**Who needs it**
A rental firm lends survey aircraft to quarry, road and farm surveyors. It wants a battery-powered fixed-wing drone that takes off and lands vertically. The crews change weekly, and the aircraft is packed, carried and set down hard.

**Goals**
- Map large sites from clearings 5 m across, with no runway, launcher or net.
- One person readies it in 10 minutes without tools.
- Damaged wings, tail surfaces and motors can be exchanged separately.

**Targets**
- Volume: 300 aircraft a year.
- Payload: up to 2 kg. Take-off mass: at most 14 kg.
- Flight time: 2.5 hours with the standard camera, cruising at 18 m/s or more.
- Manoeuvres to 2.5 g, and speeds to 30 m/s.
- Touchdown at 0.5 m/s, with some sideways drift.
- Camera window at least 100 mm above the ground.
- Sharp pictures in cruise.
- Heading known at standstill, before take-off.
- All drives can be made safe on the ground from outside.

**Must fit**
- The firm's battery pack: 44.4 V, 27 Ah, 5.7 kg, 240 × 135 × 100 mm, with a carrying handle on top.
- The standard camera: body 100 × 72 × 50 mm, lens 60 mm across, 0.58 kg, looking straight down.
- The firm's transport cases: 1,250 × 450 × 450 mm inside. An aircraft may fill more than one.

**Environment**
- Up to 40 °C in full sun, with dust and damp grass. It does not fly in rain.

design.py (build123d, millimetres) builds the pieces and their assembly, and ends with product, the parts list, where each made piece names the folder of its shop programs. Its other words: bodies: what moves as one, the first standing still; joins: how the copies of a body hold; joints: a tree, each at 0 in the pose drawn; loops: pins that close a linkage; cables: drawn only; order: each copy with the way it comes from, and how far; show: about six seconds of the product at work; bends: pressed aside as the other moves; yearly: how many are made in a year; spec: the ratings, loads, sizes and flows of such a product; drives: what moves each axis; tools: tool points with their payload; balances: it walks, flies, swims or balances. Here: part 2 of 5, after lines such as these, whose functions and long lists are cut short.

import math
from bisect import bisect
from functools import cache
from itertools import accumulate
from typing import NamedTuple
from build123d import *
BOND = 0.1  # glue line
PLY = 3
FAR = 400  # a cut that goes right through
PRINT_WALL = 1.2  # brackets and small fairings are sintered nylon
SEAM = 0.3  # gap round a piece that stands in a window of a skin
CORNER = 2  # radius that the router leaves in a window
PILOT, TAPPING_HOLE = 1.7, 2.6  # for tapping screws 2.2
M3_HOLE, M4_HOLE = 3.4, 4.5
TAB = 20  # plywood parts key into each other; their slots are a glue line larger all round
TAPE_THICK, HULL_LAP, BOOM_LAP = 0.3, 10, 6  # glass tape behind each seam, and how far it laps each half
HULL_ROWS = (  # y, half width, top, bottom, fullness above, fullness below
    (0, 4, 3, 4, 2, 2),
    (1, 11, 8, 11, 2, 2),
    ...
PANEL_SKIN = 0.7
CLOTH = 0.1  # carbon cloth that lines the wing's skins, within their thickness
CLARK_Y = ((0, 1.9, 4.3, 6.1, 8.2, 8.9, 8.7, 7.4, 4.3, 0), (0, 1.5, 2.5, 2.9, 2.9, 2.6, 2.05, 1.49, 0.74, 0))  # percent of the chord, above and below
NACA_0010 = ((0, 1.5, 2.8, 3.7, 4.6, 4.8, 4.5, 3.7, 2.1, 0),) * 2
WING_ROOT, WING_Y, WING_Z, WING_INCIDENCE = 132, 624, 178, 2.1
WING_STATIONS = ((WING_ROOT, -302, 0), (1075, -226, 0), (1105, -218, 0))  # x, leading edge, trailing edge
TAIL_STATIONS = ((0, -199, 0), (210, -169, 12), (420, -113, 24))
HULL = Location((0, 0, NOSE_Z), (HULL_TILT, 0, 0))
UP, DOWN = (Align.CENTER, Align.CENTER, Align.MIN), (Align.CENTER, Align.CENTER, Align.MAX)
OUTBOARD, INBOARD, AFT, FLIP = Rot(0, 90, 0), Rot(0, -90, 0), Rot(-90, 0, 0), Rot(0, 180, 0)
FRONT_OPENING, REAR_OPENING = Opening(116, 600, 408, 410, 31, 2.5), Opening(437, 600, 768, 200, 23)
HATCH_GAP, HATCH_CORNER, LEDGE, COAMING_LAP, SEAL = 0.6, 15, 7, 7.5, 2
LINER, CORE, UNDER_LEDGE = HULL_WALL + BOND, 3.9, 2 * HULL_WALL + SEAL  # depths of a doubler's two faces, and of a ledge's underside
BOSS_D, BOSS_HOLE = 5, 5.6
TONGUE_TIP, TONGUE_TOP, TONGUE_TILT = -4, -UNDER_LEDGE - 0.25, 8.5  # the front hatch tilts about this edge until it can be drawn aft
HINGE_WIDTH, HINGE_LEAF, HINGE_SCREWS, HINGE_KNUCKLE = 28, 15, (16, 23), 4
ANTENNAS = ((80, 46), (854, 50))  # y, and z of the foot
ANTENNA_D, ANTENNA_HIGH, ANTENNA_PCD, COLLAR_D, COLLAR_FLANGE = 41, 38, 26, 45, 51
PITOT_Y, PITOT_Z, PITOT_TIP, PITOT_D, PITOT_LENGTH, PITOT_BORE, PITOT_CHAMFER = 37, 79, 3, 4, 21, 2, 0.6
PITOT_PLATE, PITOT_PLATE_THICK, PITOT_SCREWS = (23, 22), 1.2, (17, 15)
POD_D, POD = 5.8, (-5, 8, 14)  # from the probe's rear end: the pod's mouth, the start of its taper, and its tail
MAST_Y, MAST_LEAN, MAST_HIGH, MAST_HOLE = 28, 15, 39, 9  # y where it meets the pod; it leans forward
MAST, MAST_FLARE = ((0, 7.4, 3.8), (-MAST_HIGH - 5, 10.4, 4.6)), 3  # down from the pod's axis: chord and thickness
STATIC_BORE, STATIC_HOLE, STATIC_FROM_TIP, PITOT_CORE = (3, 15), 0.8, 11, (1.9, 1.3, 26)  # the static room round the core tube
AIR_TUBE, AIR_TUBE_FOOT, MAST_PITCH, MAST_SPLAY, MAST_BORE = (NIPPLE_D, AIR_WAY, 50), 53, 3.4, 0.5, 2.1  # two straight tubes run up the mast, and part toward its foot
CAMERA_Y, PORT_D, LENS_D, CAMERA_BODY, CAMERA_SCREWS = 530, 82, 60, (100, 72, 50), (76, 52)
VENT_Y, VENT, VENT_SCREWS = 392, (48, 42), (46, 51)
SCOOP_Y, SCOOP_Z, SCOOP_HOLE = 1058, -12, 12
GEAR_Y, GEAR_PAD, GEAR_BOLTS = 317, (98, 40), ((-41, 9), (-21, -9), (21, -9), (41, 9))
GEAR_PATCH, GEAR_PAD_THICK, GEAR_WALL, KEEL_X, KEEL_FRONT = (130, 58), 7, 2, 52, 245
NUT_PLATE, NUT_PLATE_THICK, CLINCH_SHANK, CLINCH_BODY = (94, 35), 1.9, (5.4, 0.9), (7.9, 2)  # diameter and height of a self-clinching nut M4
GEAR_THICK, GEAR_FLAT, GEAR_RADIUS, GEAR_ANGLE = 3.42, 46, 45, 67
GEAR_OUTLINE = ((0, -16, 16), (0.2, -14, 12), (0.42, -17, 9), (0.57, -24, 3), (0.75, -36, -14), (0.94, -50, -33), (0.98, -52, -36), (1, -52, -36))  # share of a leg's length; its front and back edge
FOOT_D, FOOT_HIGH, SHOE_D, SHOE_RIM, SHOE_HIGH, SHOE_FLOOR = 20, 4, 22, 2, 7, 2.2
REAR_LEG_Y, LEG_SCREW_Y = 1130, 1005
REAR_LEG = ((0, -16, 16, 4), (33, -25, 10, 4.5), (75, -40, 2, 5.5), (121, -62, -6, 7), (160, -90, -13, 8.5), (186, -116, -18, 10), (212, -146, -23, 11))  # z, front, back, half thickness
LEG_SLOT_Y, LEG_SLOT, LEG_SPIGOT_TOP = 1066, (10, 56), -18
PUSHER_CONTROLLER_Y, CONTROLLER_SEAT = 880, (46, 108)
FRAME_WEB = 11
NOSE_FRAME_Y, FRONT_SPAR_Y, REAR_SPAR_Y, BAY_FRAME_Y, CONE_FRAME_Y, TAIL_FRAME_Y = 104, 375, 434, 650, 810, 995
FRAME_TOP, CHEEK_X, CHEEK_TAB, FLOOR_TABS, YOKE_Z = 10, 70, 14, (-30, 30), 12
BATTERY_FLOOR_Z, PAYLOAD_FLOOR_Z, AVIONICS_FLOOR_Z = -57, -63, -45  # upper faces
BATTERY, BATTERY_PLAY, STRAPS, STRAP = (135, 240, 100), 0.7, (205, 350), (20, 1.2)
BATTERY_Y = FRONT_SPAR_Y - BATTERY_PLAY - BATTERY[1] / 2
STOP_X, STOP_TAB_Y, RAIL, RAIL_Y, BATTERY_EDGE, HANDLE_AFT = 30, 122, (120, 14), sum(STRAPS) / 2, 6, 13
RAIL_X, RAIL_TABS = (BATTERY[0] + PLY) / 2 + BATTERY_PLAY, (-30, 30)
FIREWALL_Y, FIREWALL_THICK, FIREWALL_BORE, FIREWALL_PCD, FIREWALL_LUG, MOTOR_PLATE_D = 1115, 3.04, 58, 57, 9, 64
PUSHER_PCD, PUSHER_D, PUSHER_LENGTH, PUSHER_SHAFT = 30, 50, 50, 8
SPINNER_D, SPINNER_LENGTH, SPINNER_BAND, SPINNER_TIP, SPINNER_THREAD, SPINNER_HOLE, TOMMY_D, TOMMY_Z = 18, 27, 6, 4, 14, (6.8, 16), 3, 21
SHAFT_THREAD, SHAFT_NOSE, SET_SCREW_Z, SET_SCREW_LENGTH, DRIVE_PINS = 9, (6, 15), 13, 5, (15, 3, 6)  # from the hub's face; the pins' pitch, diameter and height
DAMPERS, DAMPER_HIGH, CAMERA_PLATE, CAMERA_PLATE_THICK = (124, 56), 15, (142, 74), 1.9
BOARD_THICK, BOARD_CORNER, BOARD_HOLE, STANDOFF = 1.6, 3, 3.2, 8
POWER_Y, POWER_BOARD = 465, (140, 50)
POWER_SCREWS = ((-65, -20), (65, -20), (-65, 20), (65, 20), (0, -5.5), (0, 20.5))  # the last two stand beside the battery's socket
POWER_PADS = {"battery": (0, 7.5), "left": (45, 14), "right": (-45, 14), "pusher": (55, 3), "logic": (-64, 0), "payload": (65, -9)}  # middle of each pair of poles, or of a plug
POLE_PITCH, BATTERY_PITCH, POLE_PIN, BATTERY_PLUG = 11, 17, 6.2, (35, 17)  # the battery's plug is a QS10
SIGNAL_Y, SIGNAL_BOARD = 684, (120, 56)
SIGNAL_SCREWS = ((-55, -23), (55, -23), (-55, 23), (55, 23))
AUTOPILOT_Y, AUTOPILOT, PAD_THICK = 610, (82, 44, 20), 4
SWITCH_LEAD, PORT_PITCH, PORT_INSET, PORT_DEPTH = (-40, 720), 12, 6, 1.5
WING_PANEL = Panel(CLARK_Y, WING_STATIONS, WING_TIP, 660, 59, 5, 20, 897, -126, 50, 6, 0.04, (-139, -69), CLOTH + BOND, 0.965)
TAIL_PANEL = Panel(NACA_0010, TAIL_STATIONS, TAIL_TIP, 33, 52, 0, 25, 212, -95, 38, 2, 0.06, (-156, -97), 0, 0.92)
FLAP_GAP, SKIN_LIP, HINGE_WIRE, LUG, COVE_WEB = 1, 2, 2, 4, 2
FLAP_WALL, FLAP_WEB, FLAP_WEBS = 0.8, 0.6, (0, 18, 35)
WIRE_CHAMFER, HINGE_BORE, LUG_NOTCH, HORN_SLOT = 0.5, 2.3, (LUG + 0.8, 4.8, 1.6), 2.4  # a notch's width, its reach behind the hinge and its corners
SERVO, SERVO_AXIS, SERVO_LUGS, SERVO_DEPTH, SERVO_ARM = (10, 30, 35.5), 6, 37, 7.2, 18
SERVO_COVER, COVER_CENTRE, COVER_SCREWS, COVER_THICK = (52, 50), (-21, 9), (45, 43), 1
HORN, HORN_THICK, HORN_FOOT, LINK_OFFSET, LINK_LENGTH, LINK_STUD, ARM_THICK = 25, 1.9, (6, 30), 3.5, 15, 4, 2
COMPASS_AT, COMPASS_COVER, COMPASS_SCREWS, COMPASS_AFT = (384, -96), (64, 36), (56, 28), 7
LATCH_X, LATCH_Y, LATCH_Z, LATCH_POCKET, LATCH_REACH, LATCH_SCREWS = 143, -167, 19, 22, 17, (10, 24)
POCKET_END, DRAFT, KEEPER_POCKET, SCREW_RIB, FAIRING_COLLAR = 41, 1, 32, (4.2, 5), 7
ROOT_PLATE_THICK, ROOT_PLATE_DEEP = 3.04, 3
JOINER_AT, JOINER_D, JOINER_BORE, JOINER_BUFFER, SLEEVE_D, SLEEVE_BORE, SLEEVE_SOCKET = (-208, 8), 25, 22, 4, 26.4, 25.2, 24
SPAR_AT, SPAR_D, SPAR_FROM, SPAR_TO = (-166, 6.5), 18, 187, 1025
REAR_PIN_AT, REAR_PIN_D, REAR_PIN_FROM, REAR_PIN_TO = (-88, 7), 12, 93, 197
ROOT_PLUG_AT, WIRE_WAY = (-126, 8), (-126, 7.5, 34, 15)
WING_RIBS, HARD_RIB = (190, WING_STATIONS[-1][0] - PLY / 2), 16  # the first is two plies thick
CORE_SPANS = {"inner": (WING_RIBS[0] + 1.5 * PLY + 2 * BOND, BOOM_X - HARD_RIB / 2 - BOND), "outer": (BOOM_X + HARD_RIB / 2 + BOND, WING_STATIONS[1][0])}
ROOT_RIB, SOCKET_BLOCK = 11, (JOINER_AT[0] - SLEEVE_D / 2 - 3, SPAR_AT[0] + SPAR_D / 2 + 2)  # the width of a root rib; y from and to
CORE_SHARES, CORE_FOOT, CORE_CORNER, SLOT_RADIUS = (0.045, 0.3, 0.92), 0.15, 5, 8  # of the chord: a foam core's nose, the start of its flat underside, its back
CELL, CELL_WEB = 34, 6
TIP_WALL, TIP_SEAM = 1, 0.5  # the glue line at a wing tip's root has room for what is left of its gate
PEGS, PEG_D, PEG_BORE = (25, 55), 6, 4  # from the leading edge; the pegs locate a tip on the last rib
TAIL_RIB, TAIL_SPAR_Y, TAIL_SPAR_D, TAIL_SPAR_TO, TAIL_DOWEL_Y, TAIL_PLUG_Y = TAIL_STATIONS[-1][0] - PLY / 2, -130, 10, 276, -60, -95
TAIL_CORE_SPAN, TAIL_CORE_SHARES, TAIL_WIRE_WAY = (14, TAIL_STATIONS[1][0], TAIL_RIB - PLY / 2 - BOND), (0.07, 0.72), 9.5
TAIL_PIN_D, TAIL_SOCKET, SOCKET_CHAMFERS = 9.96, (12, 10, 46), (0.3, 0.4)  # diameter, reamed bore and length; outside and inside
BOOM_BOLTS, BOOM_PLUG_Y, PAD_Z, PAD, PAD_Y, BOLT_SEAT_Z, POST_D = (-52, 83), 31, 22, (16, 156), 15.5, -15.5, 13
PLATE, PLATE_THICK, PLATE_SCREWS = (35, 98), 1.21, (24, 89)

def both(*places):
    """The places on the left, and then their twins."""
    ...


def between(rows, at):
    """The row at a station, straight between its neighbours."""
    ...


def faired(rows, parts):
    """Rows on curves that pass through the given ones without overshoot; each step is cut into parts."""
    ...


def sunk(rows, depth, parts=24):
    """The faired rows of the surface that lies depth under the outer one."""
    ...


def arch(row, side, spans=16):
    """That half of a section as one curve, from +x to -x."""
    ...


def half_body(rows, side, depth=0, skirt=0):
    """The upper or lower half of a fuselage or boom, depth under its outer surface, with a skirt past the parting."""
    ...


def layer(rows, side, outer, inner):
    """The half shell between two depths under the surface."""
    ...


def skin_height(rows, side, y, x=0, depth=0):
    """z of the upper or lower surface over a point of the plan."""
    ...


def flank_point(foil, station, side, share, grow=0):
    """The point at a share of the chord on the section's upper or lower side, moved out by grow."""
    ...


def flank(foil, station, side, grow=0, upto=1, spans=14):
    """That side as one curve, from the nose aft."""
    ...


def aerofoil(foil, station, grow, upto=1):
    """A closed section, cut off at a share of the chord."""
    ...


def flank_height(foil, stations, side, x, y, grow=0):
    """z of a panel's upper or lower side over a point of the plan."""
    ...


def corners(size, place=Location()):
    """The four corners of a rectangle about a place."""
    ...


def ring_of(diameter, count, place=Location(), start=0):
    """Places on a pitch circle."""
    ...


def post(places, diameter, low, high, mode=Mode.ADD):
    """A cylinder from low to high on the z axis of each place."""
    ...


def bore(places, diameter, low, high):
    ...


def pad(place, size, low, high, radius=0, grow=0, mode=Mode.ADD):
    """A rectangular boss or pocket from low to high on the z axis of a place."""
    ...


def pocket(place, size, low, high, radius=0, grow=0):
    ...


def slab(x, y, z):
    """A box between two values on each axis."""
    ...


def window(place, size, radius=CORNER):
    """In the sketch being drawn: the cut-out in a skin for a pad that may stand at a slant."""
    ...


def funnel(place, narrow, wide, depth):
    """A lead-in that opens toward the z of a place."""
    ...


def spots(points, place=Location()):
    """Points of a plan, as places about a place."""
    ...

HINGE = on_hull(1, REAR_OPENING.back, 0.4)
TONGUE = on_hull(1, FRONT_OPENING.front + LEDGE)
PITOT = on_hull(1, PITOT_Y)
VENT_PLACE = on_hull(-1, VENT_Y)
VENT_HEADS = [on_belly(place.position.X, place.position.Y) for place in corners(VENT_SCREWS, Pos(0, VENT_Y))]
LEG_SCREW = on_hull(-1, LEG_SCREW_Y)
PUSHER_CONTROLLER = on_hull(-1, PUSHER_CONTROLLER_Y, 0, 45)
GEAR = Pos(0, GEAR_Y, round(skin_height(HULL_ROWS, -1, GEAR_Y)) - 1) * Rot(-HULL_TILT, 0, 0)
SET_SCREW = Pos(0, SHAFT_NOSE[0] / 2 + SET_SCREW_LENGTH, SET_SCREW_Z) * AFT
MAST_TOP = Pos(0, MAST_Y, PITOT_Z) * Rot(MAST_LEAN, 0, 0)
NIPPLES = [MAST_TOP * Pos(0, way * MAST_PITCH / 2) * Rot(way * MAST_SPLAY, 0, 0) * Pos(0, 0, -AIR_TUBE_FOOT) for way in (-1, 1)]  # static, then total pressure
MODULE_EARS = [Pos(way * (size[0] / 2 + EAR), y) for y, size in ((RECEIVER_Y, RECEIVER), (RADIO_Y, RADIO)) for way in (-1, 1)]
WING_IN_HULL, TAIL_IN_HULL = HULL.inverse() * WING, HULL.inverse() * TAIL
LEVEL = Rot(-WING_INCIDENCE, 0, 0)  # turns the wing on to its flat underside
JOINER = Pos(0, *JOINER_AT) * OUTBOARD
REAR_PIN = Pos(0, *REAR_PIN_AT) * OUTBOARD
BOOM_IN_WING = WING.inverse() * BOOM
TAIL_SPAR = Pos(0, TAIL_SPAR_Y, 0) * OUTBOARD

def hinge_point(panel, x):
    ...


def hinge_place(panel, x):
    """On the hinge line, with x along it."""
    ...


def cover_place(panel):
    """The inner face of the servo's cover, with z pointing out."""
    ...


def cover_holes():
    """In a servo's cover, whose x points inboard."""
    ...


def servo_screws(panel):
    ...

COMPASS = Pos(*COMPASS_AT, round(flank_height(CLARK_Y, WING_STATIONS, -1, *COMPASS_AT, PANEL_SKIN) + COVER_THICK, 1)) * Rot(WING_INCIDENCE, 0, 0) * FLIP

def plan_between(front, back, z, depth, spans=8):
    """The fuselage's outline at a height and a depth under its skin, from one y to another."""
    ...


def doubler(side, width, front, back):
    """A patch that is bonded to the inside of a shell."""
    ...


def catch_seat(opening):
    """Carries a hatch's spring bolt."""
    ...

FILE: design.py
def make_rear_catch_seat():
    return catch_seat(REAR_OPENING)


def make_hinge_seat():
    """Under the rear hatch's leaf of the hinge."""
    with BuildPart() as seat:
        add(doubler(1, HINGE_WIDTH + 4, REAR_OPENING.back - 28, REAR_OPENING.back - LEDGE - 3))
        post(corners(HINGE_SCREWS, HINGE)[:2], BOSS_D, -7, 0)
        bore(corners(HINGE_SCREWS, HINGE)[:2], PILOT, -7, 0)
    return seat.part


def make_hatch_tongue():
    """Hooks under the front coaming."""
    with BuildPart() as tongue:
        add(doubler(1, 30, TONGUE.position.Y + 4, TONGUE.position.Y + 24))
        with BuildSketch(Plane(TONGUE * Location(Plane.YZ))):
            top = TONGUE_TOP
            Polygon((TONGUE_TIP - 1, top - 1), (TONGUE_TIP, top), (3, top - 1.2), (3, -2.5), (20, -2.5), (9, top - 4.5), (3, top - 4.5), (TONGUE_TIP - 1, top - 2.5), align=None)
        extrude(amount=6, both=True)
    return tongue.part


def antenna_collar(y, foot):
    """A cup for the antenna, with a flange that lies on the skin."""
    place = Pos(0, y, foot)
    with BuildPart() as under:
        add(half_body(HULL_ROWS, 1, -BOND))
        post([place], COLLAR_D, -FAR, FAR, Mode.SUBTRACT)
    with BuildPart() as collar:
        post([place], COLLAR_FLANGE, -2, ANTENNA_HIGH)
        add(half_body(HULL_ROWS, 1, -2.6), mode=Mode.INTERSECT)
        add(under.part, mode=Mode.SUBTRACT)
        bore([place], ANTENNA_D + 0.6, 0, FAR)
        bore([place], 11, -2, 0)  # for the SMA plug
        bore(ring_of(ANTENNA_PCD, 3, place, 90), M3_HOLE, -2, 0)
    return collar.part


def make_front_collar():
    return antenna_collar(*ANTENNAS[0])


def make_rear_collar():
    return antenna_collar(*ANTENNAS[1])


def make_pitot_mast():
    """A slim blade with two bores, each lined with a bonded tube: the front one from the static room of the probe, the rear one from its core."""
    pod = Pos(0, PITOT_TIP + PITOT_LENGTH, PITOT_Z) * AFT  # at the probe's rear end
    (mouth, taper, tail), core_end = POD, PITOT_CORE[2] - PITOT_LENGTH
    with BuildPart() as mast:
        for z, chord, thick in MAST:
            with BuildSketch(Plane(MAST_TOP * Pos(0, 0, z))):
                SlotOverall(chord, thick, rotation=90)
        loft(ruled=True)
        pad(PITOT, PITOT_PLATE, -5, PITOT_PLATE_THICK, 3)
        fillet(mast.faces().filter_by(Plane(PITOT)).sort_by(Axis(PITOT))[1].inner_wires()[0].edges(), MAST_FLARE)
        add(half_body(HULL_ROWS, 1, -BOND), mode=Mode.SUBTRACT)
        with BuildSketch(Plane(pod * Location(Plane.XZ))):
            with BuildLine():
                Polyline((0.8, tail), (0, tail), (0, mouth), (POD_D / 2, mouth), (POD_D / 2, taper))
                TangentArc((POD_D / 2, taper), (0.8, tail), tangent=(0, 1))
            make_face()
        revolve(axis=Axis(pod.position, (0, 1, 0)))
        bore([pod], PITOT_D + 2 * BOND, mouth - 1, 0)
        bore([pod], STATIC_BORE[0], -1, 2.6)
        bore([pod], PITOT_CORE[0] + 2 * BOND, 0, core_end + 1.5)
        bore(NIPPLES, MAST_BORE, 0, AIR_TUBE_FOOT)
        bore(corners(PITOT_SCREWS, PITOT), TAPPING_HOLE, -5, 2)
    return mast.part


def make_pitot_tube():
    """The probe's sheath: the core tube is bonded into its mouth."""
    with BuildPart() as tube:
        Cylinder(PITOT_D / 2, PITOT_LENGTH, align=UP)
        chamfer(tube.edges().sort_by(Axis.Z)[-1], PITOT_CHAMFER)
        Hole(PITOT_BORE / 2)
        bore([Location()], STATIC_BORE[0], 0, STATIC_BORE[1])
        bore([Pos(0, 0, PITOT_LENGTH - STATIC_FROM_TIP) * way for way in (OUTBOARD, AFT)], STATIC_HOLE, -PITOT_D, PITOT_D)
    return tube.part


def make_nose_block():
    """Takes the screws of the pitot mast."""
    with BuildPart() as block:
        pad(PITOT, PITOT_PLATE, -7.5, 0, 3, 1)
        add(half_body(HULL_ROWS, 1, LINER), mode=Mode.INTERSECT)
        bore([MAST_TOP], MAST_HOLE + 1, -MAST_HIGH - 15, 0)  # for the hoses
        bore(corners(PITOT_SCREWS, PITOT), PILOT, -8, 0)
    return block.part


def make_camera_ring():
    place = Pos(0, CAMERA_Y, round(skin_height(HULL_ROWS, -1, CAMERA_Y)))
    with BuildPart() as flange:
        post([place], PORT_D + 12, -5, 10)
        add(layer(HULL_ROWS, -1, LINER, CORE), mode=Mode.INTERSECT)
    with BuildPart() as ring:
        post([place], PORT_D, -5, 7)
        add(half_body(HULL_ROWS, -1, -BOND), mode=Mode.INTERSECT)
        add(flange.part)
        with Locations(place * Pos(0, 0, -2)):  # flares to clear the lens's view
            Cone(PORT_D / 2 - 1.5, LENS_D / 2 + 4, 9, align=UP, mode=Mode.SUBTRACT)
    return ring.part


def make_vent_grille():
    with BuildPart() as grille:
        add(doubler(-1, VENT[0] + 10, *(VENT_Y + way * (VENT_SCREWS[1] / 2 + 4) for way in (-1, 1))))
        pad(VENT_PLACE, VENT, -4.5, 0.2, CORNER)
        post(VENT_HEADS, BOSS_D, -7.5, -2)
        bore(VENT_HEADS, PILOT, -8, 0)
        with BuildSketch(Plane(VENT_PLACE)):
            with GridLocations(0, 5, 1, 7):
                SlotOverall(VENT[0] - 8, 2.8)
        extrude(amount=6, both=True, mode=Mode.SUBTRACT)
    return grille.part


def make_controller_seat():
    """Frames the pusher's controller in the belly."""
    place, half = PUSHER_CONTROLLER, CONTROLLER_SEAT[1] / 2 + 5
    with BuildPart() as seat:
        add(doubler(-1, CONTROLLER_SEAT[0] + 10, PUSHER_CONTROLLER_Y - half, PUSHER_CONTROLLER_Y + half))
        pad(place, CONTROLLER_SEAT, -7.5, 0, CORNER)
        pocket(place, PLATE, 0, PLATE_THICK, 3, SEAM)
        pocket(place, (PLATE[0] + 1, PLATE_SCREWS[1] - 8), -12, 1, 2)
        bore(corners(PLATE_SCREWS, place), PILOT, -8, 0)
    return seat.part


def make_gear_block():
    """The leg bow's bolts pass through its pad, in two rows; a wall along the front and the back of the pad stands under the battery's floor."""
    with BuildPart() as block:
        pad(GEAR, GEAR_PAD, 0, 30, CORNER)
        pocket(GEAR, (FAR, GEAR_PAD[1] - 2 * GEAR_WALL), GEAR_PAD_THICK, 30)
        add(slab((-FAR, FAR), (0, 2 * FAR), (BATTERY_FLOOR_Z - PLY - BOND, FAR)), mode=Mode.SUBTRACT)
        add(doubler(-1, GEAR_PATCH[0], GEAR_Y - GEAR_PATCH[1] / 2, GEAR_Y + GEAR_PATCH[1] / 2))
        bore(spots(GEAR_BOLTS, GEAR), M4_HOLE, 0, GEAR_PAD_THICK)
    return block.part


def make_nut_plate():
    """Holds the nuts of the leg bow's bolts, and spreads their pull over the whole pad."""
    with BuildPart() as plate:
        pad(Location(), NUT_PLATE, 0, NUT_PLATE_THICK, 3)
        bore(spots(GEAR_BOLTS), CLINCH_SHANK[0], 0, NUT_PLATE_THICK)
    return plate.part


def make_gear_keel():
    """Stands on the gear block and the belly, and takes the moment of the raked legs into the battery's floor."""
    step, back, top = GEAR_Y - GEAR_PATCH[1] / 2 - 2 * BOND, GEAR_Y + GEAR_PAD[1] / 2, BATTERY_FLOOR_Z - PLY - BOND
    under = lambda start, end, depth: [(y, skin_height(HULL_ROWS, -1, y, KEEL_X + PLY / 2, depth)) for y in (start, (start + end) / 2, end)]
    with BuildPart() as keel:
        with BuildSketch(Plane.YZ):
            with BuildLine():
                belly, block = ThreePointArc(*under(KEEL_FRONT, step, LINER)), ThreePointArc(*under(step, back, CORE + BOND))
                Line(belly @ 1, block @ 0)
                Polyline(block @ 1, (back, top), (KEEL_FRONT, top), belly @ 0)
            make_face()
            with Locations((GEAR_Y, top + BOND)):  # sets the floor, and with it all frames, along the shell
                Rectangle(TAB, 2 * PLY)
        extrude(amount=PLY / 2, both=True)
    return keel.part


def leg_lengths():
    """Along the middle of the bow's sheet: of a knee, and of the shin under it."""
    angle, radius = math.radians(GEAR_ANGLE), GEAR_RADIUS + GEAR_THICK / 2
    drop = (HULL * GEAR).position.Z - GEAR_THICK / 2 - FOOT_HIGH - SHOE_FLOOR
    return radius * angle, (drop - radius * (1 - math.cos(angle))) / math.sin(angle)


def on_leg(share, y=0):
    """A place in the middle of the left leg's sheet, with x down the leg."""
    knee, shin = leg_lengths()
    run, radius = share * (knee + shin), GEAR_RADIUS + GEAR_THICK / 2
    return Pos(GEAR_FLAT, y, -GEAR_THICK - GEAR_RADIUS) * Rot(0, GEAR_ANGLE * min(run / knee, 1), 0) * Pos(max(run - knee, 0), 0, radius)


def front_leg():
    """On the left: a rolled knee and a shin, whose edges sweep forward in one curve."""
    return Solid.make_loft([on_leg(share, (front + back) / 2) * Wire.make_rect(back - front, GEAR_THICK, Plane.YZ) for share, front, back in faired(GEAR_OUTLINE, 3)])


def shoe_place():
    """The middle of the left shoe's sole."""
    return Pos((HULL * GEAR * on_leg(1, sum(GEAR_OUTLINE[-1][1:]) / 2)).position) * Pos(-1, 0, -SHOE_FLOOR)


def make_leg_bow():
    """One strip, flat under the belly and rolled down into two legs."""
    _, front, back = GEAR_OUTLINE[0]
    with BuildPart() as bow:
        pad(Pos(GEAR_FLAT / 2, 0), (GEAR_FLAT, back - front), -GEAR_THICK, 0)
        add(front_leg())
        mirror(about=Plane.YZ)
        bore(spots(GEAR_BOLTS), M4_HOLE, -GEAR_THICK, 0)
    return bow.part


def make_shoe():
    """A round sole with a domed top, into which the end of a leg is bonded; a piece of its own."""
    _, front, back = GEAR_OUTLINE[-1]
    with BuildPart() as shoe:
        with BuildSketch(Plane.XZ):
            with BuildLine():
                Polyline((0, SHOE_HIGH), (0, 0), (SHOE_D / 2, 0), (SHOE_D / 2, SHOE_RIM))
                TangentArc((0, SHOE_HIGH), (SHOE_D / 2, SHOE_RIM), tangent=(1, 0))
            make_face()
        revolve(axis=Axis.Z)
        pocket(Pos(1, 0, SHOE_FLOOR) * Rot(0, GEAR_ANGLE - 90, 0), (GEAR_THICK, back - front), -BOND, 2 * SHOE_HIGH, grow=BOND)
    return shoe.part


def make_rear_leg():
    """A hollow fin; its spigot passes the lower shell, and is bonded into the leg block."""
    in_leg = Pos(0, -REAR_LEG_Y, 0) * HULL
    with BuildPart() as fin:
        for z, front, back, half in faired(REAR_LEG, 2):
            with BuildSketch(Plane((0, (front + back) / 2, z))):
                Ellipse(half, (back - front) / 2)
        loft()
        add(in_leg * half_body(HULL_ROWS, -1, -BOND), mode=Mode.SUBTRACT)
        pad(in_leg * Pos(0, LEG_SLOT_Y), LEG_SLOT, -45, LEG_SPIGOT_TOP, CORNER)
        for z, front, back, half in faired(REAR_LEG, 2)[1:-2]:
            with BuildSketch(Plane((0, (front + back) / 2, z))):
                Ellipse(half - PRINT_WALL, (back - front) / 2 - 3)
        loft(mode=Mode.SUBTRACT)
        pocket(in_leg * Pos(0, LEG_SLOT_Y), LEG_SLOT, -54, 0, 1, -1.5)
    return fin.part


def make_leg_block():
    """A saddle in the belly from the tail frame to the firewall, with a socket for the rear leg between two half frames."""
    slot, wall = Pos(0, LEG_SLOT_Y), 2
    with BuildPart() as block:
        pad(slot, LEG_SLOT, -50, LEG_SPIGOT_TOP, CORNER + wall, wall)
        for way in (-1, 1):
            pad(slot * Pos(0, way * (LEG_SLOT[1] / 2 + 1.7)), (FAR, 2.4), -50, -HULL_LAP - 1)
        post([LEG_SCREW], BOSS_D, -7.5, 0)
        add(half_body(HULL_ROWS, -1, LINER + 1), mode=Mode.INTERSECT)
        add(layer(HULL_ROWS, -1, LINER, LINER + wall) & slab((-FAR, FAR), (TAIL_FRAME_Y + PLY + BOND, FIREWALL_Y - BOND), (-FAR, SCOOP_Z - SCOOP_HOLE / 2 - 1)))
        pocket(slot, LEG_SLOT, -50, 0, CORNER, BOND)
        bore([LEG_SCREW], PILOT, -8, 0)
    return block.part

def make_tail_yoke():
    """Joins the sockets of the two tail panels, and is bonded to the tail frame."""
    sockets, front = both(TAIL_IN_HULL * TAIL_SPAR), TAIL_FRAME_Y + PLY + BOND
    with BuildPart() as yoke:
        add(slab((-FAR, FAR), (front, front + 2), (YOKE_Z, FAR)))
        add(slab((-4, 4), (front, front + 19), (YOKE_Z + 2, FAR)))
        post(sockets, TAIL_SOCKET[0] + 6, -TAIL_SOCKET[2] - 2, -10)
        add(half_body(HULL_ROWS, 1, LINER), mode=Mode.INTERSECT)
        add(slab((-FAR, FAR), (0, front), (0, FAR)), mode=Mode.SUBTRACT)
        bore(sockets, TAIL_SOCKET[0] + 2 * BOND, -TAIL_SOCKET[2] - BOND, 0)
    return yoke.part


def make_left_pin_block():
    """Takes the end of the wing's rear pin, and stands on the payload floor against the shell."""
    pin = WING_IN_HULL * REAR_PIN
    y, low = pin.position.Y, PAYLOAD_FLOOR_Z + BOND
    with BuildPart() as block:
        post([pin], REAR_PIN_D + 6, REAR_PIN_FROM - 1, WING_ROOT)
        add(slab((REAR_PIN_FROM - 1, WING_ROOT), (y - 2, y + 2), (low, pin.position.Z)))
        add(half_body(HULL_ROWS, -1, LINER + 1), mode=Mode.INTERSECT)
        add(layer(HULL_ROWS, -1, LINER, LINER + 2) & slab((0, FAR), (y - 23, y + 23), (low, -HULL_LAP - SEAM)))
        bore([pin], REAR_PIN_D + 0.3, 0, WING_ROOT)
    return block.part


def make_right_pin_block():
    return mirror(make_left_pin_block(), Plane.YZ)


def make_left_scoop():
    """Leads air to the pusher's motor."""
    with BuildPart() as scoop:
        for wall, mode in ((0, Mode.ADD), (PRINT_WALL, Mode.SUBTRACT)):
            for y, out, high in ((SCOOP_Y - wall, 42, 21), (SCOOP_Y + 36 - 3 * wall, 35.5, 17)):
                with BuildSketch(Plane.XZ.offset(-y)):
                    with Locations((out - 10, SCOOP_Z)):
                        RectangleRounded(20 - 2 * wall, high - 2 * wall, 4 - wall)
            loft(mode=mode)
        add(half_body(HULL_ROWS, -1, -BOND), mode=Mode.SUBTRACT)
    return scoop.part


def make_right_scoop():
    return mirror(make_left_scoop(), Plane.YZ)


def hull_section(y, thick, inset=0):
    """The room inside the fuselage for a plate from y aft, drawn as x and z."""
    rows = [between(sunk(HULL_ROWS, LINER), at) for at in (y, y + thick)]
    row = (0, *(min(a, b) - inset for a, b in zip(rows[0][1:4], rows[1][1:4])), *rows[0][4:])
    return Rot(-90, 0, 0) * Face(Wire([arch(row, 1), arch(row, -1)]))


def tab_slots(points, size):
    """In the sketch being drawn: slots for the tabs of other plywood parts."""
    with Locations(*points):
        Rectangle(size[0] + 2 * BOND, size[1] + 2 * BOND, mode=Mode.SUBTRACT)


def hull_frame(y, top=None, bars=(), floors=(), tabs=FLOOR_TABS, cheeks=False, arch_width=0):
    """A ring, cut off at top, with cross bars from one z to another, slots for floors and cheeks, and notches for the seam's tape."""
    with BuildSketch() as hole:
        add(hull_section(y, PLY, FRAME_WEB))
        for low, high in bars:
            with Locations((0, (low + high) / 2)):
                Rectangle(FAR, high - low, mode=Mode.SUBTRACT)
    with BuildSketch() as notches:
        Rectangle(FAR, 2 * (HULL_LAP + SEAM))
        add(hull_section(y, PLY, TAPE_THICK + BOND / 2), mode=Mode.SUBTRACT)
    with BuildPart() as frame:
        with BuildSketch():
            add(hull_section(y, PLY))
            add([hole.sketch, notches.sketch], mode=Mode.SUBTRACT)
            if top:
                with Locations((0, top + FAR / 2)):
                    Rectangle(FAR, FAR, mode=Mode.SUBTRACT)
            if arch_width:  # over the vent
                with Locations((0, skin_height(HULL_ROWS, -1, y))):
                    RectangleRounded(arch_width, 14, 3, mode=Mode.SUBTRACT)
            if floors:
                tab_slots([(x, z - PLY / 2) for x in tabs for z in floors], (TAB, PLY))
            if cheeks:
                tab_slots([(way * CHEEK_X, (WING_IN_HULL * JOINER).position.Z) for way in (-1, 1)], (PLY, CHEEK_TAB))
        extrude(amount=PLY, dir=(0, 0, 1))
    return frame.part


def make_nose_frame():
    return hull_frame(NOSE_FRAME_Y, FRAME_TOP, [(-12, FRAME_TOP + 1), (-FAR, BATTERY_FLOOR_Z + 16)], [BATTERY_FLOOR_Z], tabs=[0])


def make_front_spar_frame():
    return hull_frame(FRONT_SPAR_Y, FRAME_TOP, [(-24, FRAME_TOP + 1), (-FAR, BATTERY_FLOOR_Z + 8)], [BATTERY_FLOOR_Z], cheeks=True, arch_width=VENT[0] + 14)


def make_rear_spar_frame():
    return hull_frame(REAR_SPAR_Y, FRAME_TOP, [(-24, FRAME_TOP + 1), (PAYLOAD_FLOOR_Z - 7, PAYLOAD_FLOOR_Z + 4)], [PAYLOAD_FLOOR_Z], cheeks=True)


def make_bay_frame():
    return hull_frame(BAY_FRAME_Y, FRAME_TOP, [(0, FRAME_TOP + 1), (PAYLOAD_FLOOR_Z - 7, AVIONICS_FLOOR_Z + 4)], [PAYLOAD_FLOOR_Z, AVIONICS_FLOOR_Z])


def make_cone_frame():
    return hull_frame(CONE_FRAME_Y, bars=[(AVIONICS_FLOOR_Z - 7, AVIONICS_FLOOR_Z + 4)], floors=[AVIONICS_FLOOR_Z])


def make_tail_frame():
    return hull_frame(TAIL_FRAME_Y, bars=[(YOKE_Z, FAR)])


def make_spar_cheek():
    """Holds the sleeve between the two spar frames."""
    centre = (WING_IN_HULL * JOINER).position
    with BuildPart() as cheek:
        with BuildSketch():
            with Locations(((FRONT_SPAR_Y + PLY + REAR_SPAR_Y) / 2 - centre.Y, 0)):
                Rectangle(REAR_SPAR_Y - FRONT_SPAR_Y - PLY - BOND, SLEEVE_D + 12)
                Rectangle(REAR_SPAR_Y - FRONT_SPAR_Y + PLY, CHEEK_TAB)
            Circle(SLEEVE_D / 2 + BOND, mode=Mode.SUBTRACT)
        extrude(amount=PLY)
    return cheek.part


def floor_plan(front, back, z, front_tabs=FLOOR_TABS):
    """In the sketch being drawn: a floor from frame to frame, as wide as the shell lets it be, with its tabs."""
    add(plan_between(front + BOND / 2, back - BOND / 2, z - PLY, LINER, 16))
    with Locations(*((x, front) for x in front_tabs), *((x, back) for x in FLOOR_TABS)):
        Rectangle(TAB, 2 * PLY)


def make_battery_floor():
    with BuildPart() as floor:
        with BuildSketch():
            floor_plan(NOSE_FRAME_Y + PLY, FRONT_SPAR_Y, BATTERY_FLOOR_Z, [0])
            tab_slots([(way * x, y) for way in (-1, 1) for x, y in ((KEEL_X, GEAR_Y), (STOP_X, STOP_TAB_Y), *((RAIL_X, RAIL_Y + dy) for dy in RAIL_TABS))], (PLY, TAB))
            with Locations(*((way * (BATTERY[0] + STRAP[1]) / 2, y) for way in (-1, 1) for y in STRAPS)):
                SlotOverall(STRAP[0] + 4, 3, rotation=90, mode=Mode.SUBTRACT)
            with Locations((0, STRAPS[0])):
                with GridLocations(52, 76, 2, 2):
                    RectangleRounded(38, 60, 8, mode=Mode.SUBTRACT)
        extrude(amount=PLY, dir=(0, 0, -1))
    return floor.part


def make_battery_stop():
    """A strut from the nose frame to the pack, whose slope leads the pack down into its place."""
    front, face = NOSE_FRAME_Y + PLY + BOND, BATTERY_Y - BATTERY[1] / 2 - BATTERY_PLAY
    with BuildPart() as stop:
        with BuildSketch(Plane.YZ):
            Polygon((front, 0), (face, 0), (face, 20), (face - 6, 32), (face - 12, 32), (front, 15), align=None)
            with Locations((STOP_TAB_Y, 0)):
                Rectangle(TAB, 2 * PLY)
        extrude(amount=PLY / 2, both=True)
    return stop.part


def make_battery_rail():
    """Guides a side of the pack."""
    with BuildPart() as rail:
        with BuildSketch(Plane.YZ) as plan:
            Rectangle(*RAIL, align=(Align.CENTER, Align.MIN))
            fillet(plan.vertices().group_by(Axis.Y)[-1], 5)
            with Locations(*((y, 0) for y in RAIL_TABS)):
                Rectangle(TAB, 2 * PLY)
        extrude(amount=PLY / 2, both=True)
    return rail.part


def make_payload_floor():
    with BuildPart() as floor:
        with BuildSketch():
            floor_plan(REAR_SPAR_Y + PLY, BAY_FRAME_Y, PAYLOAD_FLOOR_Z)
            with Locations((0, CAMERA_Y)):
                RectangleRounded(96, 74, 16, mode=Mode.SUBTRACT)
            with Locations(*((way * 65, AUTOPILOT_Y) for way in (-1, 1))):
                RectangleRounded(28, 54, 8, mode=Mode.SUBTRACT)
        extrude(amount=PLY, dir=(0, 0, -1))
        bore(corners(DAMPERS, Pos(0, CAMERA_Y)), M4_HOLE, -PLY, 0)
        bore(spots(POWER_SCREWS, Pos(0, POWER_Y)), M3_HOLE, -PLY, 0)
    return floor.part


def make_avionics_floor():
    with BuildPart() as floor:
        with BuildSketch():
            floor_plan(BAY_FRAME_Y + PLY, CONE_FRAME_Y, AVIONICS_FLOOR_Z)
            with Locations((0, SIGNAL_Y)):
                RectangleRounded(66, 36, 8, mode=Mode.SUBTRACT)
        extrude(amount=PLY, dir=(0, 0, -1))
        bore([Pos(*SWITCH_LEAD)], 8, -PLY, 0)
        bore([*spots(SIGNAL_SCREWS, Pos(0, SIGNAL_Y)), *MODULE_EARS], M3_HOLE, -PLY, 0)
    return floor.part


def make_firewall():
    """A ring with four tapped lugs, bonded into the tail."""
    with BuildPart() as wall:
        with BuildSketch() as plan:
            add(hull_section(FIREWALL_Y, FIREWALL_THICK))
            Circle(FIREWALL_BORE / 2, mode=Mode.SUBTRACT)
            with PolarLocations(FIREWALL_PCD / 2, 4, 45):
                Circle(FIREWALL_LUG / 2)
                Circle(1.5, mode=Mode.SUBTRACT)  # M3
        extrude(plan.sketch, amount=FIREWALL_THICK, dir=(0, 0, 1))
    return wall.part


def make_motor_plate():
    """Comes out of the open tail with the pusher's motor, after four screws that a key reaches beside the bell."""
    with BuildPart() as plate:
        with BuildSketch():
            Circle(MOTOR_PLATE_D / 2)
            Circle(6, mode=Mode.SUBTRACT)
            with PolarLocations(FIREWALL_PCD / 2, 4, 45):
                Circle(M3_HOLE / 2, mode=Mode.SUBTRACT)
            with PolarLocations(PUSHER_PCD / 2, 4, 45):
                Circle(M4_HOLE / 2, mode=Mode.SUBTRACT)
            with PolarLocations(22, 4):  # cooling air and the motor's leads
                SlotOverall(20, 12, rotation=90, mode=Mode.SUBTRACT)
        extrude(amount=-FIREWALL_THICK)
    return plate.part


def make_spinner_nut():
    with BuildPart() as nut:
        with BuildSketch(Plane.XZ):
            with BuildLine():
                Polyline((0, SPINNER_LENGTH), (0, 0), (SPINNER_D / 2, 0), (SPINNER_D / 2, SPINNER_BAND))
                flank_arc = TangentArc((SPINNER_D / 2, SPINNER_BAND), (SPINNER_TIP / 2, SPINNER_LENGTH), tangent=(0, 1))
                Line(flank_arc @ 1, (0, SPINNER_LENGTH))
            make_face()
        revolve(axis=Axis.Z)
        bore([Location()], PUSHER_SHAFT, 0, SPINNER_THREAD)  # M8; less the tap's lead of three pitches, it is still deeper than the shaft's thread is long
        bore([Location()], SPINNER_HOLE[0], 0, SPINNER_HOLE[1])
        bore([Pos(0, 0, TOMMY_Z) * AFT], TOMMY_D, -SPINNER_D, SPINNER_D)  # for a tommy bar
        bore([SET_SCREW], 3, -SET_SCREW_LENGTH, 2)  # set screw M3, which bears on the shaft's plain nose
    return nut.part


def make_camera_plate():
    """Lifts out with the camera after four thumb screws."""
    with BuildPart() as plate:
        with BuildSketch():
            RectangleRounded(*CAMERA_PLATE, 8)
            Circle(LENS_D / 2 + 1, mode=Mode.SUBTRACT)
            with GridLocations(*DAMPERS, 2, 2):
                Circle(M4_HOLE / 2, mode=Mode.SUBTRACT)
            with GridLocations(*CAMERA_SCREWS, 2, 2):
                Circle(M3_HOLE / 2, mode=Mode.SUBTRACT)
            with GridLocations(102, 0, 2, 1):
                RectangleRounded(26, 32, 6, mode=Mode.SUBTRACT)
        extrude(amount=-CAMERA_PLATE_THICK)
    return plate.part


def make_autopilot_pad():
    with BuildPart() as foam:
        pad(Location(), AUTOPILOT, 0, PAD_THICK, 4, -2)
        pocket(Location(), AUTOPILOT, 0, PAD_THICK, 4, -13)
    return foam.part


def circuit_board(size, screws):
    with BuildPart() as board:
        pad(Location(), size, 0, BOARD_THICK, BOARD_CORNER)
        bore(spots(screws), BOARD_HOLE, 0, BOARD_THICK)
    return board.part


def make_power_board():
    with BuildPart() as board:
        add(circuit_board(POWER_BOARD, POWER_SCREWS))
        bore([Pos(*POWER_PADS["battery"]) * Pos(way * BATTERY_PITCH / 2, 0) for way in (-1, 1)], POLE_PIN, 0, BOARD_THICK)
    return board.part


def make_signal_board():
    return circuit_board(SIGNAL_BOARD, SIGNAL_SCREWS)


# ---------------------------------------------------------------- Wings and tail panels


def panel_room(panel, start, end, grow=-BOND, upto=0.97):
    """The room between the skins from one x to another."""
    xs = [start, *(x for x, *_ in panel.stations if start < x < end), end]
    return Solid.make_loft([aerofoil(panel.foil, between(panel.stations, x), grow, upto) for x in xs], ruled=True)


def nose_radius(panel, x):
    """Of the control surface, which turns between the lips of the two skins."""
    heights = [flank_height(panel.foil, panel.stations, side, x, hinge_point(panel, x).Y) for side in (1, -1)]
    return round(min(abs(z - panel.hinge_z) for z in heights) - 0.4, 1)


def behind_hinge(panel, distance):
    """All that lies aft of a line parallel to the hinge."""
    return hinge_place(panel, panel.link_x) * slab((-3 * FAR, 3 * FAR), (distance, FAR), (-FAR, FAR))


def cove_front(panel):
    return -nose_radius(panel, panel.flap_start) - FLAP_GAP - COVE_WEB - panel.cove_flange


def skin_windows(panel, side, compass=False):
    """What the router cuts out of a skin."""
    start, end = hinge_point(panel, panel.flap_start - FLAP_GAP), hinge_point(panel, panel.stations[-1][0] + 8)
    with BuildSketch() as windows:
        Polygon((start.X, start.Y - SKIN_LIP), (end.X, end.Y - SKIN_LIP), (end.X, end.Y + panel.flap_chord + 8), (start.X, start.Y + panel.flap_chord + 8), align=None)
        fillet(windows.vertices(), CORNER)
        if side > 0:
            with Locations((panel.stations[0][0], sum(panel.root_plate) / 2)):
                RectangleRounded(2 * (ROOT_PLATE_THICK + SEAM), panel.root_plate[1] - panel.root_plate[0] + CORNER + SEAM, CORNER)
        if side < 0:
            cover = cover_place(panel).position
            with Locations((cover.X, cover.Y)):
                RectangleRounded(SERVO_COVER[0] + 2 * SEAM, SERVO_COVER[1] + 2 * SEAM, 3, rotation=hinge_place(panel, panel.link_x).orientation.Z)
        if panel is WING_PANEL and side < 0:
            window(BOOM_IN_WING * Pos(0, PAD_Y, PAD_Z), PAD)
        if panel is WING_PANEL and side > 0:
            with Locations((LATCH_X, LATCH_Y)):
                SlotOverall(2 * (POCKET_END + PRINT_WALL + SEAM), LATCH_POCKET + 2 * (PRINT_WALL + SEAM))
        if compass:
            window(COMPASS, COMPASS_COVER, 3)
    return windows.sketch


def panel_sheet(panel, side, depths, compass):
    """What lies between two depths outside the room, less the windows."""
    sections = []
    for station in panel.stations:
        inner, outer = (flank(panel.foil, station, side, grow) for grow in depths)
        sections.append(Wire([inner, Edge.make_line(inner @ 1, outer @ 1), outer, Edge.make_line(outer @ 0, inner @ 0)]))
    with BuildPart() as sheet:
        add(Solid.make_loft(sections, ruled=True))
        extrude(skin_windows(panel, side, compass), amount=FAR, both=True, mode=Mode.SUBTRACT)
    return sheet.part


def panel_skin(panel, side, compass=False):
    return panel_sheet(panel, side, (panel.lining, PANEL_SKIN), compass)


def wing_cloth(side, compass=False):
    """Laid into a skin with its fibres at 45 degrees to the span: it takes the wing's torsion, and holds back the skin as that warms."""
    return panel_sheet(WING_PANEL, side, (0, CLOTH), compass)


def nose_tape(panel):
    """Laps the seam of the skins along the leading edge, from the root rib to the last rib."""
    start, end = panel.stations[0][0] + ROOT_RIB + BOND, panel.stations[-1][0] - PLY - BOND
    sections = []
    for x in (start, *(x for x, *_ in panel.stations if start < x < end), end):
        (upper, lower), (inner_upper, inner_lower) = ([flank(panel.foil, between(panel.stations, x), side, grow, panel.nose_tape, 6) for side in (1, -1)] for grow in (-BOND, -BOND - TAPE_THICK))
        sections.append(Wire([upper, Edge.make_line(upper @ 1, inner_upper @ 1), inner_upper, inner_lower, Edge.make_line(inner_lower @ 1, lower @ 1), lower]))
    with BuildPart() as tape:
        add(Solid.make_loft(sections, ruled=True))
    return tape.part


def behind_tape(panel, x):
    """The y at which a rib's nose is cut off."""
    _, front, back = between(panel.stations, x)
    return front + panel.nose_tape * (back - front) + 1


def core_section(x):
    """Of a foam core, level on its flat underside: the upper curve and the curve under the nose, each running aft, and the foot of its back."""
    nose, flat, back = CORE_SHARES
    level = lambda side, share: (LEVEL * Pos(flank_point(CLARK_Y, between(WING_STATIONS, x), side, share, -2 * BOND))).position
    shares = lambda end, spans: [(nose**0.5 + (end**0.5 - nose**0.5) * k / spans) ** 2 for k in range(spans + 1)]
    upper, under = [level(1, share) for share in shares(back, 12)], [level(-1, share) for share in shares(flat, 4)]
    under = [Vector(x, upper[0].Y, under[0].Z), *under[1:-1], Vector(x, under[-1].Y, CORE_FOOT)]
    return Edge.make_spline(upper, parameters=list(range(13))), Edge.make_spline(under, parameters=list(range(5))), Vector(x, upper[-1].Y, CORE_FOOT)


def core_slots(span):
    """Open toward the lower skin, for the tubes and the wires: y, width, z of the crown, and the radius of the corners there."""
    tubes = [(SPAR_AT, SPAR_D)] + [(JOINER_AT, SLEEVE_D)] * (span == "inner")
    slots = []
    for (y, z), width, height in (*((at, d + 2 * BOND, d + 2 * BOND) for at, d in tubes), (WIRE_WAY[:2], *WIRE_WAY[2:])):
        centre = (LEVEL * Pos(0, y, z)).position
        slots.append((centre.Y, width, centre.Z + height / 2, width / 2 if width == height else SLOT_RADIUS))
    return slots


def core_rooms(span, compass):
    """x, y, length and width of the rooms in a core: for the boom rib's socket and the compass, or for the aileron and the servo."""
    frame_room = lambda place, size: (place.position.X, (LEVEL * place).position.Y, size[0] + 10, size[1] + 10)
    if span == "inner":
        return [(CORE_SPANS[span][1], sum(SOCKET_BLOCK) / 2, 2 * (SLEEVE_SOCKET + 1), SOCKET_BLOCK[1] - SOCKET_BLOCK[0] + 6)] + [frame_room(COMPASS, COMPASS_COVER)] * compass
    start, front = WING_PANEL.flap_start - FLAP_GAP - LUG - 3, cove_front(WING_PANEL) - WING_PANEL.flap_chord - 0.5
    return [(start + FAR, front + FAR / 2, 2 * FAR, FAR), frame_room(cover_place(WING_PANEL), SERVO_COVER)]


def core_cells(span, compass):
    """The middles of the cells: a row ahead of the slots and two behind them, wherever they leave a web all round."""
    (start, end), pitch, slots = CORE_SPANS[span], CELL + CELL_WEB, core_slots(span)
    count, reach = int((end - start - CELL_WEB) / pitch), CELL / 2 + CELL_WEB
    ahead, behind = math.floor(min(y - width / 2 for y, width, *_ in slots)), round(max(y + width / 2 for y, width, *_ in slots))
    grid = [(round((start + end) / 2) + pitch * (k - (count - 1) / 2), y) for y in (ahead - reach, behind + reach, behind + reach + pitch) for k in range(count)]
    clear = lambda x, y: all(abs(x - u) >= length / 2 + reach or abs(y - v) >= width / 2 + reach for u, v, length, width in core_rooms(span, compass))
    return [(x, y) for x, y in grid if clear(x, y) and y - reach > (core_section(x + reach)[0] @ 0).Y]


def core_windows(span, compass):
    with BuildSketch() as windows:
        for x, y, length, width in core_rooms(span, compass):
            with Locations((x, y)):
                RectangleRounded(length, width, CORE_CORNER)
    return windows.sketch


def wing_core(span, compass=False):
    sections = []
    for x in CORE_SPANS[span]:
        upper, under, foot = core_section(x)
        sections.append(Wire([upper, Edge.make_line(upper @ 1, foot), Edge.make_line(foot, under @ 1), under, Edge.make_line(under @ 0, upper @ 0)]))
    with BuildPart() as core:
        add(Solid.make_loft(sections, ruled=True))
        with BuildSketch(Plane.YZ):
            for y, width, crown, radius in core_slots(span):
                with Locations((y, crown)):
                    if width > 2 * radius:
                        RectangleRounded(width, 80, radius, align=(Align.CENTER, Align.MAX))
                    else:
                        with Locations((0, -40)):
                            SlotOverall(80, width, rotation=90)
        extrude(amount=3 * FAR, mode=Mode.SUBTRACT)
        with BuildSketch():
            add(core_windows(span, compass))
            with Locations(*core_cells(span, compass)):
                RectangleRounded(CELL, CELL, CORE_CORNER)
        extrude(amount=FAR, both=True, mode=Mode.SUBTRACT)
    return core.part


def tail_core_curves():
    """The top of a half core at the root, the kink and the tip, each running aft."""
    nose, back = (share**0.5 for share in TAIL_CORE_SHARES)
    top = lambda x: [flank_point(NACA_0010, between(TAIL_STATIONS, x), 1, (nose + (back - nose) * k / 10) ** 2, -2 * BOND) for k in range(11)]
    return [Edge.make_spline(top(x), parameters=list(range(11))) for x in TAIL_CORE_SPAN]


def tail_core_plan():
    """From the nose tape to the cove, with a window for the servo's frame."""
    hinge, cover = hinge_place(TAIL_PANEL, TAIL_PANEL.link_x), cover_place(TAIL_PANEL).position
    backs = [(x, hinge_point(TAIL_PANEL, x).Y + cove_front(TAIL_PANEL) - SEAM) for x in TAIL_CORE_SPAN[::2]]
    with BuildSketch() as plan:
        Polygon(*backs, *(tuple(curve @ 0)[:2] for curve in tail_core_curves()[::-1]), align=None)
        with Locations((cover.X, cover.Y)):
            RectangleRounded(SERVO_COVER[0] + 8, SERVO_COVER[1] + 8, CORE_CORNER, rotation=hinge.orientation.Z, mode=Mode.SUBTRACT)
    return plan.sketch


def tail_wire_way():
    """Its two ends: at the plug, and in the servo's window."""
    cover = cover_place(TAIL_PANEL).position
    return Vector(0, TAIL_PLUG_Y), Vector(cover.X - SERVO_COVER[0] / 4, cover.Y)


def make_tail_core():
    """Half of a tail panel's core, upper on the left and lower on the right: foam as in the wing, with half grooves for the spar and the servo's lead."""
    sections = []
    for curve in tail_core_curves():
        corners = [curve @ 1, *(Vector(end.X, end.Y, BOND / 2) for end in (curve @ 1, curve @ 0)), curve @ 0]
        sections.append(Wire([curve, *(Edge.make_line(a, b) for a, b in zip(corners, corners[1:]))]))
    start, end = tail_wire_way()
    with BuildPart() as core:
        add(Solid.make_loft(sections, ruled=True))
        extrude(tail_core_plan(), amount=FAR, dir=(0, 0, 1), mode=Mode.INTERSECT)
        with BuildSketch(Plane.XY):
            with Locations((TAIL_SPAR_TO / 2, TAIL_SPAR_Y)):
                SlotCenterToCenter(TAIL_SPAR_TO, TAIL_SPAR_D + 2 * BOND)
            split(bisect_by=Plane.XZ.offset(-TAIL_SPAR_Y))
        revolve(axis=Axis((0, TAIL_SPAR_Y, 0), (1, 0, 0)), mode=Mode.SUBTRACT)
        bore([Location(Plane(start, z_dir=end - start))], TAIL_WIRE_WAY, 0, (end - start).length)
    return core.part


def make_mirrored_tail_core():
    return mirror(make_tail_core(), Plane.YZ)


def tip_rows(panel, parts=2):
    return faired(((*panel.stations[-1], 0), *panel.tip), parts)


def peg_places(panel):
    end, front, _ = panel.stations[-1]
    return [Pos(end, front + y, panel.hinge_z) * OUTBOARD for y in PEGS]


def make_left_tail_tip():
    """Hollow, and bonded to the panel's last rib; the powder leaves by its two pegs; a piece of its own."""
    panel, rows, end = TAIL_PANEL, tip_rows(TAIL_PANEL), TAIL_STATIONS[-1][0]
    with BuildPart() as tip:
        add(Solid.make_loft([aerofoil(panel.foil, row, PANEL_SKIN) for row in (between(rows, end + BOND), *rows[1:])]))
        hollow = (between(rows, end + BOND + PRINT_WALL), *rows[1:-2])
        add(Solid.make_loft([aerofoil(panel.foil, (x, y + 1.5, *rest), PANEL_SKIN - TIP_WALL, 0.93) for x, y, *rest in hollow]), mode=Mode.SUBTRACT)
        post(peg_places(panel), PEG_D, -PLY - 1, 1)
        chamfer(tip.edges().group_by(Axis.X)[0], 0.4)
        bore(peg_places(panel), PEG_BORE, -PLY - 1, 3)
    return tip.part


def flap_sizes(panel):
    """The radius of a control surface's nose, the length of its flat faces, the angle between them, and the fall of the upper one."""
    radius = min(nose_radius(panel, x) for x in (panel.flap_start, panel.stations[-1][0]))
    reach = math.hypot(panel.flap_chord, panel.hinge_z)
    half = math.degrees(math.asin((radius - PANEL_SKIN) / reach))
    return radius, reach * math.cos(math.radians(half)), 2 * half, half + math.degrees(math.asin(panel.hinge_z / reach))


def flap_place(panel):
    """At the inner end of the hinge line, with y along the upper face."""
    return hinge_place(panel, panel.flap_start) * Rot(-flap_sizes(panel)[3], 0, 0)


def flap_profile(panel):
    """The extruded section: a round nose and two flat faces, with a tube for the hinge wire in the first of three webs."""
    radius, length, wedge, _ = flap_sizes(panel)
    cell_end = length - (FLAP_WALL - PANEL_SKIN + 0.5) / math.tan(math.radians(wedge / 2))  # the last cell ends 1 high
    with BuildSketch() as profile:
        for wall, end, mode in ((0, length, Mode.ADD), (FLAP_WALL, cell_end, Mode.SUBTRACT)):
            upper, lower = ([Vector(y, side * (radius - wall)).rotate(Axis.Z, turn) for y in (0, end)] for side, turn in ((1, 0), (-1, wedge)))
            with BuildLine():
                ThreePointArc(upper[0], (wall - radius, 0), lower[0])
                Polyline(*lower, *upper[::-1])
            make_face(mode=mode)
        for y in FLAP_WEBS:
            with Locations((y, radius - FLAP_WALL / 2)):
                Rectangle(FLAP_WEB, 2 * radius - FLAP_WALL - y * math.tan(math.radians(wedge)), align=(Align.CENTER, Align.MAX))
        Circle(HINGE_BORE / 2 + FLAP_WEB)
        Circle(HINGE_BORE / 2, mode=Mode.SUBTRACT)
    return profile.sketch


def along_flap(panel, x):
    """How far a station lies along the hinge line."""
    return (hinge_point(panel, x) - hinge_point(panel, panel.flap_start)).length


def horn_slot(panel):
    """Its x, the y of its two ends, and the z of its floor, which lies in the middle web; the horn lies against its outer side."""
    floor = FLAP_WEBS[1] * math.tan(math.radians(flap_sizes(panel)[3])) + SEAM
    return along_flap(panel, panel.link_x) - LINK_OFFSET + BOND - HORN_SLOT / 2, (HORN_FOOT[0], HORN_FOOT[1] + 1), round(floor, 1)


def hinge_lugs(panel):
    return panel.link_x + 8, panel.stations[-1][0] - 9


def control_surface(panel):
    """Sawn from the profile, notched for the two hinge lugs, and slotted from below for the horn, which is potted into its cells."""
    start, end = panel.flap_start, panel.stations[-1][0] - FLAP_GAP
    (width, reach, corner), (slot_x, (front, back), floor) = LUG_NOTCH, horn_slot(panel)
    with BuildPart() as flap:
        with BuildSketch(Plane.YZ.offset(-5)):
            add(flap_profile(panel))
        extrude(amount=end - start + 10)
        add(flap_place(panel).inverse() * slab((start, end), (-FAR, FAR), (-FAR, FAR)), mode=Mode.INTERSECT)
        for x in hinge_lugs(panel):
            pocket(Pos(along_flap(panel, x), reach - 10), (width, 20), -20, 20, corner)
        with BuildSketch(Plane.XY.offset(floor)):
            SlotCenterPoint((slot_x, (front + back) / 2), (slot_x, back), HORN_SLOT)
        extrude(amount=-20, mode=Mode.SUBTRACT)
    return flap.part

def cove(panel):
    """The rear spar ahead of a control surface, with the bearings of its hinge wire."""
    start, end, web = panel.flap_start - FLAP_GAP - BOND, panel.stations[-1][0], cove_front(panel) + panel.cove_flange
    with BuildPart() as channel:
        add(panel_room(panel, start - 2 * LUG, end + 1, -BOND - PRINT_WALL, 0.9))
        add(behind_hinge(panel, web), mode=Mode.SUBTRACT)
    with BuildPart() as recess:
        add(behind_hinge(panel, web + COVE_WEB))
        add(slab((start, end + 1), (-FAR, FAR), (-FAR, FAR)), mode=Mode.INTERSECT)
    with BuildPart() as spar:
        add(panel_room(panel, start - LUG, end))
        add(behind_hinge(panel, cove_front(panel)), mode=Mode.INTERSECT)
        add([recess.part, channel.part], mode=Mode.SUBTRACT)
        for x in hinge_lugs(panel):
            with BuildSketch(Plane(hinge_place(panel, x) * Location(Plane.YZ))):
                Circle(2.8)
                Rectangle(-web - 1, 5.6, align=(Align.MAX, Align.CENTER))
            extrude(amount=LUG / 2, both=True)
        bore([hinge_place(panel, start) * OUTBOARD], HINGE_WIRE + 0.2, 1 - LUG, end - start)
        for x in (start, *(x + LUG / 2 for x in hinge_lugs(panel))):
            funnel(hinge_place(panel, x + 0.2) * OUTBOARD, HINGE_WIRE + 0.1, HINGE_WIRE + 1.7, 0.9)
    return spar.part


def hinge_wire_length(panel):
    return int((hinge_point(panel, panel.stations[-1][0]) - hinge_point(panel, panel.flap_start)).length + LUG - 1.5)


def hinge_wire(panel):
    with BuildPart() as wire:
        Cylinder(HINGE_WIRE / 2, hinge_wire_length(panel), align=UP)
        chamfer(wire.edges().filter_by(GeomType.CIRCLE), WIRE_CHAMFER)
    return wire.part


def cover_frame(panel, cover, size, screws, extra=None):
    """A ring round a window of the lower skin, with posts up to the upper one under its four corner screws."""
    x = cover.position.X
    with BuildPart() as frame:
        pad(cover, size, -2.5, 2, 5, 3)
        pocket(cover, size, -3, 3, 3, -2)
        post(screws[:4], 6, -40, 0)
        if extra:
            add(extra)
        add(panel_room(panel, x - size[0], x + size[0]), mode=Mode.INTERSECT)
        pocket(cover, size, 0, 5, 3, SEAM)
        bore(screws, PILOT, -7, 0)
    return frame.part


def servo_frame(panel):
    """Where the skin has no lining, a roof backs it over the servo."""
    cover, screws = cover_place(panel), [cover_place(panel) * hole for hole in cover_holes()]
    with BuildPart() as seats:
        if not panel.lining:
            pad(cover, SERVO_COVER, -40, -SERVO_DEPTH, 5, 3)
            add(panel_room(panel, *(cover.position.X + way * SERVO_COVER[0] for way in (-1, 1)), -BOND - PRINT_WALL, 0.85), mode=Mode.SUBTRACT)
        for way, place in zip((-1, 1), servo_screws(panel)):
            pad(place * Pos(0, way * 3), (10, 12), -30, -1.5)
            pad(place * Pos(0, way * 6.5), (10, 5), -2, 5)
        post(screws[4:], BOSS_D, -40, 0)
        bore(servo_screws(panel), PILOT, -8, 0)
    return cover_frame(panel, cover, SERVO_COVER, screws, seats.part)


def make_compass_frame():
    return mirror(cover_frame(WING_PANEL, COMPASS, COMPASS_COVER, corners(COMPASS_SCREWS, COMPASS)), Plane.YZ)


def flat_cover(size, screws, slot=False):
    with BuildPart() as cover:
        with BuildSketch():
            RectangleRounded(*size, 3)
            with Locations(*screws):
                Circle(TAPPING_HOLE / 2, mode=Mode.SUBTRACT)
            if slot:  # for the servo's arm
                with Locations((COVER_CENTRE[0] + LINK_OFFSET + 1, -COVER_CENTRE[1])):
                    SlotOverall(26, 4, rotation=90, mode=Mode.SUBTRACT)
        extrude(amount=COVER_THICK)
    return cover.part


def make_servo_cover():
    return flat_cover(SERVO_COVER, cover_holes(), slot=True)


def make_compass_cover():
    return flat_cover(COMPASS_COVER, corners(COMPASS_SCREWS))


def make_horn():
    with BuildPart() as horn:
        with BuildSketch(Plane.YZ):
            Polygon((HORN_FOOT[0], 0), (HORN_FOOT[0], -7), (-3, -HORN + 1.8), (2.2, -HORN - 2.7), (HORN_FOOT[1], -7), (HORN_FOOT[1], 0), align=None)
            with Locations((0, -HORN)):
                Circle(3.6)
                Circle(1, mode=Mode.SUBTRACT)  # M2
            Polygon((10, -9), (4.5, -19.5), (20, -9), align=None, mode=Mode.SUBTRACT)
        extrude(amount=HORN_THICK / 2, both=True)
    return horn.part


def rib(panel, x, holes):
    """A flat rib centred on x; holes are y, z, length and height."""
    with BuildPart() as plate:
        extrude(Face(aerofoil(panel.foil, (0, *between(panel.stations, x + PLY / 2)[1:]), -BOND - 0.05, 0.95)), amount=PLY / 2, both=True)
        if x < panel.stations[-1][0] - PLY:
            add(slab((-PLY, PLY), (-FAR, behind_tape(panel, x + PLY / 2)), (-FAR, FAR)), mode=Mode.SUBTRACT)
        if x > panel.flap_start:
            add(slab((-PLY, PLY), (hinge_point(panel, x - PLY).Y + cove_front(panel) - BOND, FAR), (-FAR, FAR)), mode=Mode.SUBTRACT)
        with BuildSketch(Plane.YZ):
            for y, z, length, height in holes:
                with Locations((y, z)):
                    SlotOverall(length, height) if length > height else Circle(height / 2)
        extrude(amount=PLY, both=True, mode=Mode.SUBTRACT)
    return plate.part


def end_rib(panel, x):
    """With holes for the tip's pegs."""
    return rib(panel, x, [(place.position.Y, place.position.Z, 0, PEG_D + 2 * BOND) for place in peg_places(panel)])


def make_wing_rib(number):
    """The first ties the spar's inner end and the rear pin to the sleeve."""
    x = WING_RIBS[number]
    if x > SPAR_TO:
        return end_rib(WING_PANEL, x)
    tubes = [(*at, 0, diameter + 2 * BOND) for at, diameter in ((JOINER_AT, SLEEVE_D), (SPAR_AT, SPAR_D), (REAR_PIN_AT, REAR_PIN_D))]
    return rib(WING_PANEL, x + PLY + BOND, [*tubes, WIRE_WAY, (-252, 6, 42, 14)])


def make_tail_rib():
    return end_rib(TAIL_PANEL, TAIL_RIB)
